Subject: Ball screw for our small CNC axis

Hello,

We build desktop CNC routers and need a ball screw with a flanged nut to drive the carriage. We expect 20,000 a year. The axis lies level. Rails carry all side loads and keep the nut from turning.

The carriage needs at least 170 mm of travel, and the screw may be no longer than 330 mm end to end. Our controller is set for 5 mm a turn. Clockwise rotation, seen from the motor, must send the carriage away from the motor. Rapid traverse is 12 m/min. Please hold lead accuracy to grade C7 (0.05 mm in 300 mm) and axial play to 0.05 mm.

Cutting thrust is 1,000 N either way, for 1,500 km of travel. At that thrust the motor can give 1.0 N m. In a crash the drive can push with 6 kN before it trips, and the screw must survive that.

These neighbours are fixed:
- Motor coupling: clamps a plain 10 h7 shaft, 15 mm long.
- Fixed bearing unit, type BK12: 12 h6 seat, 25 mm long, against a shoulder; M12 x 1 locknut on 14 mm of thread.
- Floating unit, type BF12: 6000 bearing (10 mm bore, 8 mm wide), kept on by a DIN 471 circlip.
- Carriage housing: 28 H7 bore and the DIN 69051 form B flange pattern. The flange is 48 mm across, 10 mm thick and 40 mm over its flats, with six 5.5 mm holes on a 38 mm circle. There is room for a nut 48 mm long in all.
- Grease line: M6 fitting in the flange's rim, between two bolt holes.

Bellows cover the screw, but some chips of wood and aluminium get past them. The nut has to keep these away from its balls. We grease the axis regularly and want to be able to change worn seals ourselves.

Kind regards

## Design

**What the axis asks of the screw**

- Speed: 12 m/min at 5 mm a turn is 2,400 rpm.
- Hand: on a right-hand screw, clockwise rotation draws the nut toward the motor. This customer wants the opposite, so the track is left-hand.
- Life: 1,500 km is 300 million turns. At 1,000 N that needs a dynamic rating of 1,000 × ∛300 = 6.7 kN.
- Crash: 6 kN along the axis. At 90% efficiency it goes with 6,000 N × 0.005 m / (2π × 0.9) = 5.3 N m.
- Track: 170 mm of travel plus the nut's length.

**Fitting a nut into a 28 mm bore**

The housing and the bearing seats nearly settle the screw's diameter. A 12 mm seat needs a shoulder, so the track must be larger than that. I take a nominal 16 mm screw: land 15.5 mm, balls on a 16.2 mm circle. The nut's groove then bottoms at a radius of 9.7 mm, which leaves 4.3 mm of barrel wall. The balls' way back has to fit in that wall.

| Choice | Taken | Alternative | Why it loses |
|---|---|---|---|
| Screw size | 16 mm | 20 mm | groove bottoms at radius 11.7; only 2.3 mm of barrel wall is left |
| Ball return | deflector in the wall, one turn per circuit | outside tube | 3.3 mm bore and 0.5 mm walls make 4.3 mm: the whole wall |
| | | lengthwise hole to end caps | a 3.3 mm hole leaves 0.5 mm on each side and runs into the wiper recesses |
| Ball | 3.175 mm | 2.381 mm | rating falls to about 5.5 kN |
| Circuits | three | two | about 5.4 kN, or 790 km |
| | | four | over 5 mm longer, for life nobody asked for |
| Deflector positions | a third of a turn apart, 6.67 mm steps | all in one line | windows overlap at 5 mm steps; at 10 mm the nut is 48.7 mm long |
| Play | chosen ball size | second, preloaded set of circuits | 20 mm longer: 62 mm |
| | | oversize balls as preload | drag eats into a torque margin of 0.12 N m |

**A track that carries thrust both ways**

Both grooves are Gothic arches: two arcs of 1.67 mm radius, on which a ball touches at 45 degrees. One nut therefore takes thrust in either direction. A clearance of 0.004 mm at each flank gives about 0.02 mm of axial play.

Each circuit holds 16 balls, of which about 12 carry load. I estimate a dynamic rating of 7.6 kN for the 36 loaded balls, provided the tracks are smooth and fully hard. Life is then 7.6³ = 439 million turns, or about 2,190 km. In the crash each ball carries 6,000 / (36 × sin 45°) = 236 N.

Past the contact each arc runs out in a straight flank, 25 degrees from the radial direction. A ball climbs this flank when it leaves the track. The groove's edges are broken by 0.2 mm.

**Lifting the balls over the land**

The deflector steers each ball sideways, up the shaft's flank, over the land and down into the neighbouring turn. In the middle the ball's centre is 1.3 mm above its running circle, so its underside clears the land by 0.06 mm. The channel is 3.3 mm wide, 0.125 mm more than the ball.

Two wings as thick as a ball lie in the idle turns of the nut's groove. They line the channel up with the track and take the balls' outward push, so the glue only has to stop the deflector from dropping inward. Its face stands 0.2 mm off the shaft.

**Keeping chips out without drag**

A rubbing seal would use up torque. Each wiper instead has a helical ridge that lies in the shaft's groove with about 0.25 mm of clearance. It sits in a recess at the nut's end, and a set screw locks it in a notch. Two notches let one moulding serve both ends.

**Shaft ends and length**

Stub 15, thread 14, seat 25, track 235 and journal 11 make 300 mm. The nut is 42 mm long, so travel is 235 − 42 = 193 mm.

The groove's root is 13.0 mm in diameter, above both bearing seats, so the groove runs out freely at each end. The weakest section under pull is the 10.6 mm thread relief: 6,000 / 88 = 68 MPa. In the nut, a cut through a window leaves at least 270 mm², or at most 22 MPa.

**Materials and processes at 20,000 a year**

| Piece | Material | Process | What it asks of the shape |
|---|---|---|---|
| Screw shaft, 1 | steel C45 | turned, track cut on the lathe, induction hardened, polished; seats ground | centre hole, reliefs at shoulders, groove open at both ends |
| Ball nut, 1 | 16MnCr5 | turned and milled, carburised, barrel and flange face ground, track lapped | groove runs into both recesses; relief behind the flange; round-ended windows |
| Deflector, 3 | stainless steel 17-4PH | metal injection moulding, age hardened | channel open along the pull; 0.5 degrees of draft |
| Wiper, 2 | acetal | injection moulding | ridge under one turn, so that plain cores part along its crest |

Rolling would suit the shaft at this volume, but our shop has no rolls for it. The track has one section and lead all along, so it could be rolled later. Whether cutting and polishing can keep pace with 20,000 a year must be worked out from their cycle times.

The flats are milled before the nut's groove is cut, and time both the groove and the windows.

**Bought parts**

- 48 balls of 3.175 mm, all of one size class within a nut.
- One M3 x 6 set screw for the flange and one M3 x 3 for the barrel. The short one ends 0.5 mm under the barrel's surface; a 4 mm screw would stand proud and foul the housing.

**Order of assembly**

1. Bring the deflectors through the bore into their windows, seat their wings dry on a mandrel, and glue them from outside.
2. Grease the tracks, lay 16 balls into each circuit and back them with a sleeve.
3. Wind the shaft in behind the sleeve, floating end first.
4. Wind on each wiper until it is home, then back until a notch shows under the set screw's hole.
5. Fit the set screws with thread lock.
6. Run the full length; measure torque and play.

**Check against the brief**

| Target | Verdict |
|---|---|
| Travel 170 mm | met: 193 mm with the whole nut on the track |
| Length up to 330 mm | met: 300 mm |
| 5 mm a turn, clockwise drives away | met: left-hand, single start |
| 12 m/min | to be tested at 2,400 rpm; the shaft's whirling speed is about 40,000 rpm |
| Grade C7 | to be tested after hardening |
| Play up to 0.05 mm | to be tested: 0.02 mm as designed |
| 1,000 N for 1,500 km | to be tested: about 2,190 km estimated |
| Up to 1.0 N m at 1,000 N | to be tested: 1,000 N × 0.005 m / (2π × 0.9) = 0.88 N m |
| 6 kN crash | body stresses are low, at 68 MPa in the shaft and 22 MPa in the nut, where C45 yields at about 340 MPa and 16MnCr5 higher; the locknut's preload has still to be added at the thread relief; the groove leaves about 33 mm² of the thrust shoulder to bear, at 6,000 / 33 = 182 MPa; ball dents to be tested |
| Coupling, bearing units, housing, grease line | met: stub 10 h7 × 15; seat 12 h6 × 25 and M12 × 1; journal 10 h6 with its circlip groove 8 mm from the shoulder; barrel 28 g6, flange 48 × 10 and 40 over the flats, six 5.5 mm holes on 38 mm; M6 port between two of them; the 14 mm of thread include a 1.5 mm relief |
| Nut up to 48 mm | met: 42 mm |
| Chips kept out | to be tested; dust finer than the wiper's gap gets in |
| Seals changed by the customer | met, but not in place: take the screw out of its bearings and the nut out of its housing, loosen two set screws and wind the wipers off the shaft's ends |

**Weak spots**

- The rating rests on the finish of the tracks. The lathe leaves small cusps that must be polished off. Polished right down, they leave about 0.04 mm of play before the balls' class is chosen.
- The lap must also round the groove's ends at the windows and take out distortion from the quench.
- There are no end stops. If the limit switches fail and the nut runs off the track, it spills its balls. This stays open: the machine needs hard stops within the 193 mm of travel, and the customer must be asked whether it has them.
- The screw doesn't lock itself. That suits a level axis; an upright one would need a brake.

design.py (build123d, millimetres) builds the pieces and their assembly, and ends with product, the parts list, where each made piece names the folder of its shop programs. Its other words: bodies: what moves as one, the first standing still; joins: how the copies of a body hold; joints: a tree, each at 0 in the pose drawn; order: each copy with the way it comes from, and how far; show: about six seconds of the product at work; stands: false if it is held, hung or bolted down; mounted: what a wall, door or bench holds; comes_out: pulls right out; spins: how it spins; part_of: the larger machine; yearly: how many are made in a year; spec: the ratings, loads, sizes and flows of such a product.

FILE: design.py
"""Ball screw 16 x 5, 300 long, left hand, with a flanged single nut and three ball circuits."""
from math import cos, hypot, pi, radians, sin, sqrt, tan

from build123d import *


CHAMFER, EDGE = 0.5, 0.25
RELIEF_W, RELIEF_DEPTH = 1.5, 0.25  # run-out for the grinding wheel at a shoulder
DRAFT = 0.5  # degrees

LEAD = 5  # single start, left hand
BALL_D = 3.175  # 1/8 inch
PITCH_D = 16.2  # through the balls' centres
ARCH_R, CONTACT = 1.67, 45  # both arcs of the Gothic arch, and the contact angle
RAMP = 25  # degrees: past the loaded ball's contact each arc runs out in a straight flank, which a ball climbs at the deflector
LIP_EDGE = 0.2  # broken off the groove's edges
FLANK_PLAY = 0.004  # from a ball to each flank, for 0.02 of axial play, which is set by the balls' size class
BALL_ROOM = BALL_D / 2 * hypot(1, LEAD / (pi * PITCH_D) * cos(radians(CONTACT)))  # the groove runs aslant, so a ball needs more than its radius
ARCH_SHIFT = (ARCH_R - BALL_ROOM - FLANK_PLAY) * sin(radians(CONTACT))
ARCH_DEPTH = sqrt(ARCH_R**2 - ARCH_SHIFT**2) - ARCH_SHIFT

# Shaft, from the drive end
LENGTH, TRACK_D = 300, 15.5
THRUST_CHAMFER, TRACK_CHAMFER = 0.25, 0.75  # at the fixed bearings' shoulder, and where the nut is wound on
STUB_D, STUB_L = 10, 15  # h7, for the coupling
CENTRE_D, CENTRE_ANGLE = 4.25, 60  # DIN 332-A
PILOT_D, PILOT_DEPTH = 2, 4  # keeps the centre's point free
THREAD_PITCH, THREAD_L = 1, 14  # M12 x 1 6g, for the locknut of a BK12 unit
THREAD_RELIEF_D, THREAD_RELIEF_W = 10.6, 1.5
SEAT_D, SEAT_L = 12, 25  # h6, for the bearings of a BK12 unit
JOURNAL_D, JOURNAL_L = 10, 11  # h6, for the 6000 bearing of a BF12 unit
CLIP_D, CLIP_W, CLIP_AT = 9.6, 1.15, 8  # groove for a DIN 471 circlip, from the shoulder
SEAT_FROM = STUB_L + THREAD_L
TRACK_FROM, TRACK_TO = SEAT_FROM + SEAT_L, LENGTH - JOURNAL_L
TRACK_TURNS = range(TRACK_FROM // LEAD - 1, TRACK_TO // LEAD + 2)
NECKS = [(THREAD_RELIEF_D, SEAT_FROM - THREAD_RELIEF_W, THREAD_RELIEF_W),  # diameter, start, width
         (SEAT_D - 2 * RELIEF_DEPTH, TRACK_FROM - RELIEF_W, RELIEF_W),
         (JOURNAL_D - 2 * RELIEF_DEPTH, TRACK_TO, RELIEF_W),
         (CLIP_D, TRACK_TO + CLIP_AT, CLIP_W)]

# Nut, DIN 69051 form B, from the flange's outer face
NUT_AT = 198.5  # along the shaft
NUT_L, BARREL_D = 42, 28  # g6, into the nut housing
FLANGE_D, FLANGE_T, FLATS = 48, 10, 40
BOLT_D, BOLT_CIRCLE, BOLT_STEP = 5.5, 38, 45
BORE_D = 16.8
RECESS_D = 22.5
RECESS_DEPTH, RECESS_R = 4.5, 0.5
SET_D, SET_AT = 3, 2.5  # M3, from each end
SET_LONG, SET_SHORT, SET_POINT = 6, 3, 0.35  # fitted with thread lock
PORT_D, PORT_AT, PORT_ANGLE = 6, 4, 90 + BOLT_STEP / 2  # M6, for a grease nipple
PORT_CORE, PORT_THREAD, PORT_DEPTH = 5, 6, 8
FEED_D, FEED_L, FEED_SLANT, FEED_OFFSET = 2, 17, 16, 1.1  # grease way past the wiper into the groove
WINDOW_L, WINDOW_W, WINDOW_SLANT = 13.5, 5.5, 30
WINDOW_AT, WINDOW_ANGLE = 16.5, 20
CIRCUITS = 3  # evenly round the barrel
BALLS = 16  # in each circuit

# Deflector, from the screw's axis
BACK_R, BACK_FLAT = 13.5, 13
MARK_D, PIP_D, MARK_DEPTH = 3, 1.5, 0.3  # the ring round its gate
FOOT, GLUE = 6.3, 0.1
FACE_R = TRACK_D / 2 + 0.2  # its walls reach below the balls' centres
CHANNEL_W, CHANNEL_WALL, CHANNEL_FLARE = 3.3, 2.2, 3
LIFT, CROSS_ARC = 1.3, 40  # a ball's way over the land, in degrees to each side
CLIMB = 4.25  # power of the curve on which it hugs the shaft's flank and edge
WING_FROM, WING_TO, WING_SPAN = -20, 45, 10  # degrees, and across both tips

# Wiper
WIPER_T, WIPER_PLAY = 4, 0.1
NOTCH_W, NOTCH_R, NOTCH_FILLET = 3.2, 10.5, 0.4  # right across the rim, to turn it by and to take the set screw; one for each end of the nut
WIPER_GAP = 0.25  # to the shaft's land and groove
RIDGE_ARC = 340  # under one turn, so that it leaves the mould without unscrewing
RIDGE_FROM = (WIPER_T - LEAD * RIDGE_ARC / 360) / 2

ON_BASE = (Align.CENTER, Align.CENTER, Align.MIN)


def wound(rise):
    """The move along the left-hand track that rises so far."""
    return Pos(0, 0, rise) * Rot(0, 0, -360 * rise / LEAD)


def radial(angle, z, r):
    """A plane that faces outward, with its x round the screw and its y along it."""
    return Plane(Rot(0, 0, angle) * Plane.YZ.location * Pos(0, z, r))


def coil(section, turns=1):
    """A section in the XZ plane, swept up the track."""
    return sweep(section, Helix(LEAD, LEAD * turns, PITCH_D / 2, lefthand=True), is_frenet=True, mode=Mode.PRIVATE)


def bead(d, arc):
    """A round bead that follows the balls' centres for so many degrees."""
    with BuildSketch(Plane.XZ, mode=Mode.PRIVATE) as section:
        with Locations((PITCH_D / 2, 0)):
            Circle(d / 2)
    return coil(section.sketch, arc / 360)


def arch_point(angle):
    """Depth beyond the balls' centres, and half the groove's width, so many degrees down an arc."""
    return ARCH_R * sin(radians(angle)) - ARCH_SHIFT, ARCH_R * cos(radians(angle)) - ARCH_SHIFT


def groove_lip(land_d):
    """The same, where the straight flank meets the broken edge of the shaft's land or the nut's bore."""
    (depth, half), lip = arch_point(RAMP), abs(land_d - PITCH_D) / 2 + LIP_EDGE
    return lip, half + (depth - lip) * tan(radians(RAMP))


def groove_turn(land_d):
    """One turn of the Gothic-arch groove in the shaft's land or the nut's bore, with its edges broken."""
    side, r = (1 if land_d > PITCH_D else -1), PITCH_D / 2
    (depth, half), (lip, lip_half) = arch_point(RAMP), groove_lip(land_d)
    with BuildSketch(Plane.XZ, mode=Mode.PRIVATE) as arch:
        with BuildLine():
            RadiusArc((r + side * depth, half), (r + side * ARCH_DEPTH, 0), side * ARCH_R)
            Polyline((r + side * depth, half), (r + side * lip, lip_half), (r, lip_half + lip), (r, 0))
            mirror(about=Plane.XZ)
        make_face()
    return coil(arch.sketch)


def ball_way(angle):
    """A ball's centre, so many degrees past the middle of its deflector: steered aside, it climbs the shaft's flank,
    crosses the land and drops back a lead."""
    angle = (angle + 180) % 360 - 180
    aside = sin(pi / 2 * max(-1, min(1, angle / CROSS_ARC)))
    return Vector(PITCH_D / 2 + LIFT * (1 - abs(aside) ** CLIMB), 0, LEAD * (aside / 2 - angle / 360)).rotate(Axis.Z, angle)


def channel():
    """The deflector's S-shaped return channel: a round roof on flared walls, open toward the shaft."""
    with BuildLine(mode=Mode.PRIVATE) as section:
        roof = CenterArc((0, 0), CHANNEL_W / 2, CHANNEL_FLARE, 180 - 2 * CHANNEL_FLARE)
        Polyline(roof @ 1, roof @ 1 + (roof % 1) * CHANNEL_WALL, roof @ 0 - (roof % 0) * CHANNEL_WALL, roof @ 0)
    way = Edge.make_spline([ball_way(angle) for angle in range(-60, 61, 2)])
    stations = [Plane(way @ t, Vector(1, 0, 0).cross(way % t), way % t) for t in (i / 24 for i in range(25))]
    return Solid.make_loft([station.location * section.wire() for station in stations])


WINDOWS = [Pos(0, 0, WINDOW_AT) * Rot(0, 0, WINDOW_ANGLE) * wound(i * (LEAD + LEAD / CIRCUITS)) for i in range(CIRCUITS)]
NUT_GROOVE = WINDOWS[0] * Pos(0, 0, -LEAD / 2)
BOLT_HOLES = [Vector(BOLT_CIRCLE / 2, 0).rotate(Axis.Z, side + k * BOLT_STEP) for side in (90, 270) for k in (-1, 0, 1)]
SET_HOLES = [radial(0, SET_AT, FLATS / 2), radial(0, NUT_L - SET_AT, BARREL_D / 2)]
PORT = radial(PORT_ANGLE, PORT_AT, FLANGE_D / 2)
FEED = Plane(PORT.location * Pos(0, -FEED_OFFSET) * Rot(FEED_SLANT, 0, 0))


def in_step(z):
    """The place, so far along the nut, of a piece whose helix follows the nut's groove."""
    return NUT_GROOVE * wound(z - NUT_GROOVE.position.Z)


WIPERS = [in_step(RECESS_DEPTH - WIPER_T), in_step(NUT_L - RECESS_DEPTH + WIPER_T) * Rot(180, 0, 0)]
NOTCHES = [Plane((0, 0, 0), x_dir=Plane(place.inverse()).x_dir, z_dir=(0, 0, 1)) for place in WIPERS]  # each with its x toward a set screw


def make_screw_shaft():
    with BuildPart() as shaft:
        with Locations((0, 0, TRACK_FROM)):
            Cylinder(TRACK_D / 2, TRACK_TO - TRACK_FROM, align=ON_BASE)
        chamfer(shaft.edges().sort_by(Axis.Z)[0], THRUST_CHAMFER)
        chamfer(shaft.edges().sort_by(Axis.Z)[-1], TRACK_CHAMFER)
        for d, start, end, free in ((SEAT_D, STUB_L, TRACK_FROM, 0), (STUB_D, 0, STUB_L, 0), (JOURNAL_D, TRACK_TO, LENGTH, -1)):
            with Locations((0, 0, start)):
                Cylinder(d / 2, end - start, align=ON_BASE)
            chamfer(shaft.edges().sort_by(Axis.Z)[free], CHAMFER)
        with BuildSketch(Plane.XZ):
            for d, start, width in NECKS:
                with Locations((d / 2, start)):
                    Rectangle(TRACK_D, width, align=Align.MIN)
        revolve(axis=Axis.Z, mode=Mode.SUBTRACT)
        with Locations(Plane.XY.reverse()):
            CounterSinkHole(PILOT_D / 2, CENTRE_D / 2, PILOT_DEPTH, CENTRE_ANGLE)
        turn = groove_turn(TRACK_D)
        add([Pos(0, 0, k * LEAD) * turn for k in TRACK_TURNS], mode=Mode.SUBTRACT)
    return shaft.part


def make_ball_nut():
    with BuildPart() as nut:
        Cylinder(FLANGE_D / 2, FLANGE_T, align=ON_BASE)
        chamfer(nut.edges().filter_by(GeomType.CIRCLE), CHAMFER)
        Cylinder(BARREL_D / 2 - RELIEF_DEPTH, FLANGE_T + RELIEF_W, align=ON_BASE)
        with Locations((0, 0, FLANGE_T + RELIEF_W)):
            Cylinder(BARREL_D / 2, NUT_L - FLANGE_T - RELIEF_W, align=ON_BASE)
        chamfer(nut.edges().sort_by(Axis.Z)[-1], CHAMFER)
        with Locations((0, 0, 0), (0, 0, NUT_L - RECESS_DEPTH)):
            Cylinder(RECESS_D / 2, RECESS_DEPTH, align=ON_BASE, mode=Mode.SUBTRACT)
        recess = nut.edges(Select.LAST).filter_by(GeomType.CIRCLE).group_by(SortBy.RADIUS)[0].sort_by(Axis.Z)
        chamfer([recess[0], recess[3]], EDGE)
        fillet(recess[1:3], RECESS_R)
        Hole(BORE_D / 2)
        Box(FLATS, 2 * FLANGE_D, NUT_L, align=ON_BASE, mode=Mode.INTERSECT)
        with Locations(Plane.XY.offset(FLANGE_T), Plane.XY.reverse()), Locations(BOLT_HOLES):
            CounterSinkHole(BOLT_D / 2, BOLT_D / 2 + EDGE, FLANGE_T, 90)
        turn = groove_turn(BORE_D)
        add([NUT_GROOVE * Pos(0, 0, k * LEAD) * turn for k in range(-3, 6)], mode=Mode.SUBTRACT)
        with BuildSketch(*[Plane(window * Plane.YZ.location) for window in WINDOWS]):
            SlotOverall(WINDOW_L, WINDOW_W, rotation=WINDOW_SLANT)
        extrude(amount=BARREL_D, mode=Mode.SUBTRACT)
        for hole in SET_HOLES:
            with Locations(hole):
                Hole(SET_D / 2, hole.origin.X)
        with Locations(PORT):
            CounterSinkHole(PORT_D / 2, PORT_D / 2 + EDGE, PORT_THREAD, 90)
            Hole(PORT_CORE / 2, PORT_DEPTH)
        with Locations(FEED):
            Hole(FEED_D / 2, FEED_L)
    return nut.part


def make_deflector():
    """Drawn about the screw's axis, with its back toward +x."""
    with BuildPart() as deflector:
        with BuildSketch(Plane.YZ.offset(FOOT)):
            SlotOverall(WINDOW_L - 2 * GLUE, WINDOW_W - 2 * GLUE, rotation=WINDOW_SLANT)
        extrude(amount=BACK_FLAT - FOOT, taper=DRAFT)
        Cylinder(BACK_R, WINDOW_L, rotation=(0, 0, 180), mode=Mode.INTERSECT)
        with BuildSketch(Plane.YZ.offset(BACK_FLAT)):
            Circle(MARK_D / 2)
            Circle(PIP_D / 2, mode=Mode.SUBTRACT)
        extrude(amount=-MARK_DEPTH, mode=Mode.SUBTRACT)
        # Two wings lie in the idle turns of the nut's groove: they line the channel up and bear the balls' outward push
        wing = Pos(0, 0, -LEAD / 2) * wound(-LEAD * WING_TO / 360) * bead(BALL_D, WING_TO - WING_FROM)
        wing &= Box(BARREL_D, WING_SPAN, BARREL_D, mode=Mode.PRIVATE)
        add([wing, Rot(180, 0, 0) * wing])
        Cylinder(FACE_R, WINDOW_L, rotation=(0, 0, 180), mode=Mode.SUBTRACT)
        add(channel(), mode=Mode.SUBTRACT)
    return deflector.part


def make_wiper():
    """Drawn with its outer face at z = 0; the ridge in its bore follows the shaft's groove."""
    r = RECESS_D / 2 - WIPER_PLAY
    with BuildPart() as wiper:
        Cone(r, r - WIPER_T * tan(radians(DRAFT)), WIPER_T, align=ON_BASE)
        chamfer(wiper.edges().sort_by(Axis.Z)[-1], RECESS_R)
        Hole(TRACK_D / 2 + WIPER_GAP)
        add(wound(RIDGE_FROM) * bead(BALL_D - 2 * WIPER_GAP, RIDGE_ARC))
        Cylinder(RECESS_D / 2, WIPER_T, align=ON_BASE, mode=Mode.INTERSECT)
        with BuildSketch(*NOTCHES), Locations((NOTCH_R, 0)):
            RectangleRounded(NOTCH_W, NOTCH_W, NOTCH_FILLET, align=(Align.MIN, Align.CENTER))
        extrude(amount=WIPER_T, taper=-DRAFT, mode=Mode.SUBTRACT)
    return wiper.part


def make_set_screw(length):
    """ISO 4026 M3: flat point, socket for a 1.5 key."""
    with BuildPart() as screw:
        with Locations((0, 0, -length)):
            Cylinder(SET_D / 2, length, align=ON_BASE)
        chamfer(screw.edges().sort_by(Axis.Z)[0], SET_POINT)
        with BuildSketch():
            RegularPolygon(SET_D / 4, 6, major_radius=False)
        extrude(amount=-0.4 * length, mode=Mode.SUBTRACT)
    return screw.part


def make_ball():
    with BuildPart() as ball:
        Sphere(BALL_D / 2)
    return ball.part


NUT = Plane((0, 0, FLATS / 2), x_dir=(0, 0, 1), z_dir=(1, 0, 0)).location
LOOP = Edge.make_spline([ball_way(angle) for angle in range(-20, 340, 4)], periodic=True)  # filled from the deflector on
BALL_PLACES = [NUT * window * Pos(LOOP @ (i / BALLS)) for window in WINDOWS for i in range(BALLS)]
SET_TIP = NOTCH_R - WIPER_T / 2 * tan(radians(DRAFT))  # on the floor of the wiper's notch

if __name__ == "__main__":
    deflector, wiper, ball = make_deflector(), make_wiper(), make_ball()
    assembly = Compound(children=[
        NUT * in_step(-NUT_AT) * make_screw_shaft(),  # Screw shaft-1
        NUT * make_ball_nut(),  # Ball nut-1
        *[NUT * window * deflector for window in WINDOWS],  # Deflector
        *[place * ball for place in BALL_PLACES],  # Ball
        *[NUT * place * wiper for place in WIPERS],  # Wiper
        NUT * radial(0, SET_AT, SET_TIP + SET_LONG).location * make_set_screw(SET_LONG),  # Flange set screw-1
        NUT * radial(0, NUT_L - SET_AT, SET_TIP + SET_SHORT).location * make_set_screw(SET_SHORT),  # Barrel set screw-1
    ])

CENTRE = list(NUT.position)
STROKE = [TRACK_FROM - NUT_AT, TRACK_TO - NUT_AT - NUT_L]  # of the nut along the shaft; it has no stops, the machine's limit switches end it
DEFLECTORS = [f"Deflector-{i + 1}" for i in range(CIRCUITS)]
BALL_NAMES = [f"Ball-{i + 1}" for i in range(CIRCUITS * BALLS)]
SET_SCREWS = ["Flange set screw-1", "Barrel set screw-1"]
THRUST, TORQUE = 7600, 6.7  # dynamic rating in N, and the N m that it takes


def through_bore(copy, place, rise):
    """A step that brings a piece along the nut's bore, then outward to its place."""
    return {"put": [copy], "path": [list(-rise * Vector(0, place.Y, place.Z - FLATS / 2).normalized()), [NUT_L, 0, 0]]}


def wound_on(copy, side, travel):
    return {"put": [copy], "from": [side, 0, 0], "travel": travel + 2 * LEAD, "lead": -LEAD, "at": CENTRE}


product = {
    "name": "Ball screw 16 x 5 with flanged nut",
    "yearly": 20000,
    "part_of": "CNC machine axis",
    "stands": False,
    "mounted": ["Screw shaft-1"],
    "pieces": {
        "Screw shaft": {"folder": "screw_shaft", "material": "steel C45", "finish": "polished steel"},
        "Ball nut": {"folder": "ball_nut", "material": "case-hardening steel 16MnCr5", "finish": "steel"},
        "Deflector": {"folder": "deflector", "material": "stainless steel 17-4PH", "finish": "stainless steel"},
        "Wiper": {"folder": "wiper", "material": "acetal (POM)", "finish": "#e8e6dc plastic"},
        "Ball": {"bought": f"BALL {BALL_D}"},
        "Flange set screw": {"bought": f"ISO4026 M{SET_D}x{SET_LONG}", "finish": "blackened steel"},
        "Barrel set screw": {"bought": f"ISO4026 M{SET_D}x{SET_SHORT}", "finish": "blackened steel"},
    },
    "bodies": {"screw": ["Screw shaft-1"], "nut": ["Ball nut-1", *DEFLECTORS, *BALL_NAMES, "Wiper-1", "Wiper-2", *SET_SCREWS]},
    # A deflector is seated dry on a mandrel and glued from outside; its wings hold it outward, the balls under it keep it off the shaft
    "joins": [[name, "Ball nut-1", "glue"] for name in DEFLECTORS],
    "joints": [{"name": "feed", "type": "screw", "on": "screw", "moves": "nut", "at": CENTRE, "axis": [1, 0, 0], "pitch": -LEAD,
                "range": [-360 * end / LEAD for end in STROKE[::-1]], "comes_out": True}],
    # Grease and a loading sleeve hold the balls until the shaft is in, and the whole is oiled last; these have no step
    "order": [
        {"put": ["Ball nut-1"]},
        *[through_bore(name, (NUT * window * Pos(BACK_FLAT, 0)).position, BORE_D / 2) for name, window in zip(DEFLECTORS, WINDOWS)],
        *[through_bore(name, place.position, PITCH_D / 2) for name, place in zip(BALL_NAMES, BALL_PLACES)],
        wound_on("Screw shaft-1", -1, LENGTH - NUT_AT),
        # Each wiper is wound home, then back until a notch shows under the set screw's hole
        wound_on("Wiper-1", -1, NUT_AT),
        wound_on("Wiper-2", 1, LENGTH - NUT_AT - NUT_L),
        {"put": SET_SCREWS, "from": [0, 0, 1], "travel": 15},
    ],
    "spins": {"axis": [1, 0, 0], "at": CENTRE},
    "show": [{"move": {"feed": 360 * turns, "spin": -360 * turns}, "seconds": seconds} for turns, seconds in ((24, 2.5), (-6, 3), (0, 1))],
    "spec": {
        "size": [LENGTH, FLANGE_D, FLATS],
        "grams": 550,
        "mates": [["Ball nut-1", "ball nut 16"], ["Ball nut-1", "M6"], ["Screw shaft-1", "screw end 12"], ["Screw shaft-1", "M12x1"],
                  ["Screw shaft-1", "shaft seat 6000", [TRACK_TO - NUT_AT, 0, FLATS / 2], [1, 0, 0]]],
        "loads": [{"on": "Ball nut-1", "newtons": THRUST, "way": [-1, 0, 0], "at": [FLANGE_T, 0, FLATS / 2]},
                  {"joint": "feed", "newton_metres": TORQUE}],
    },
}
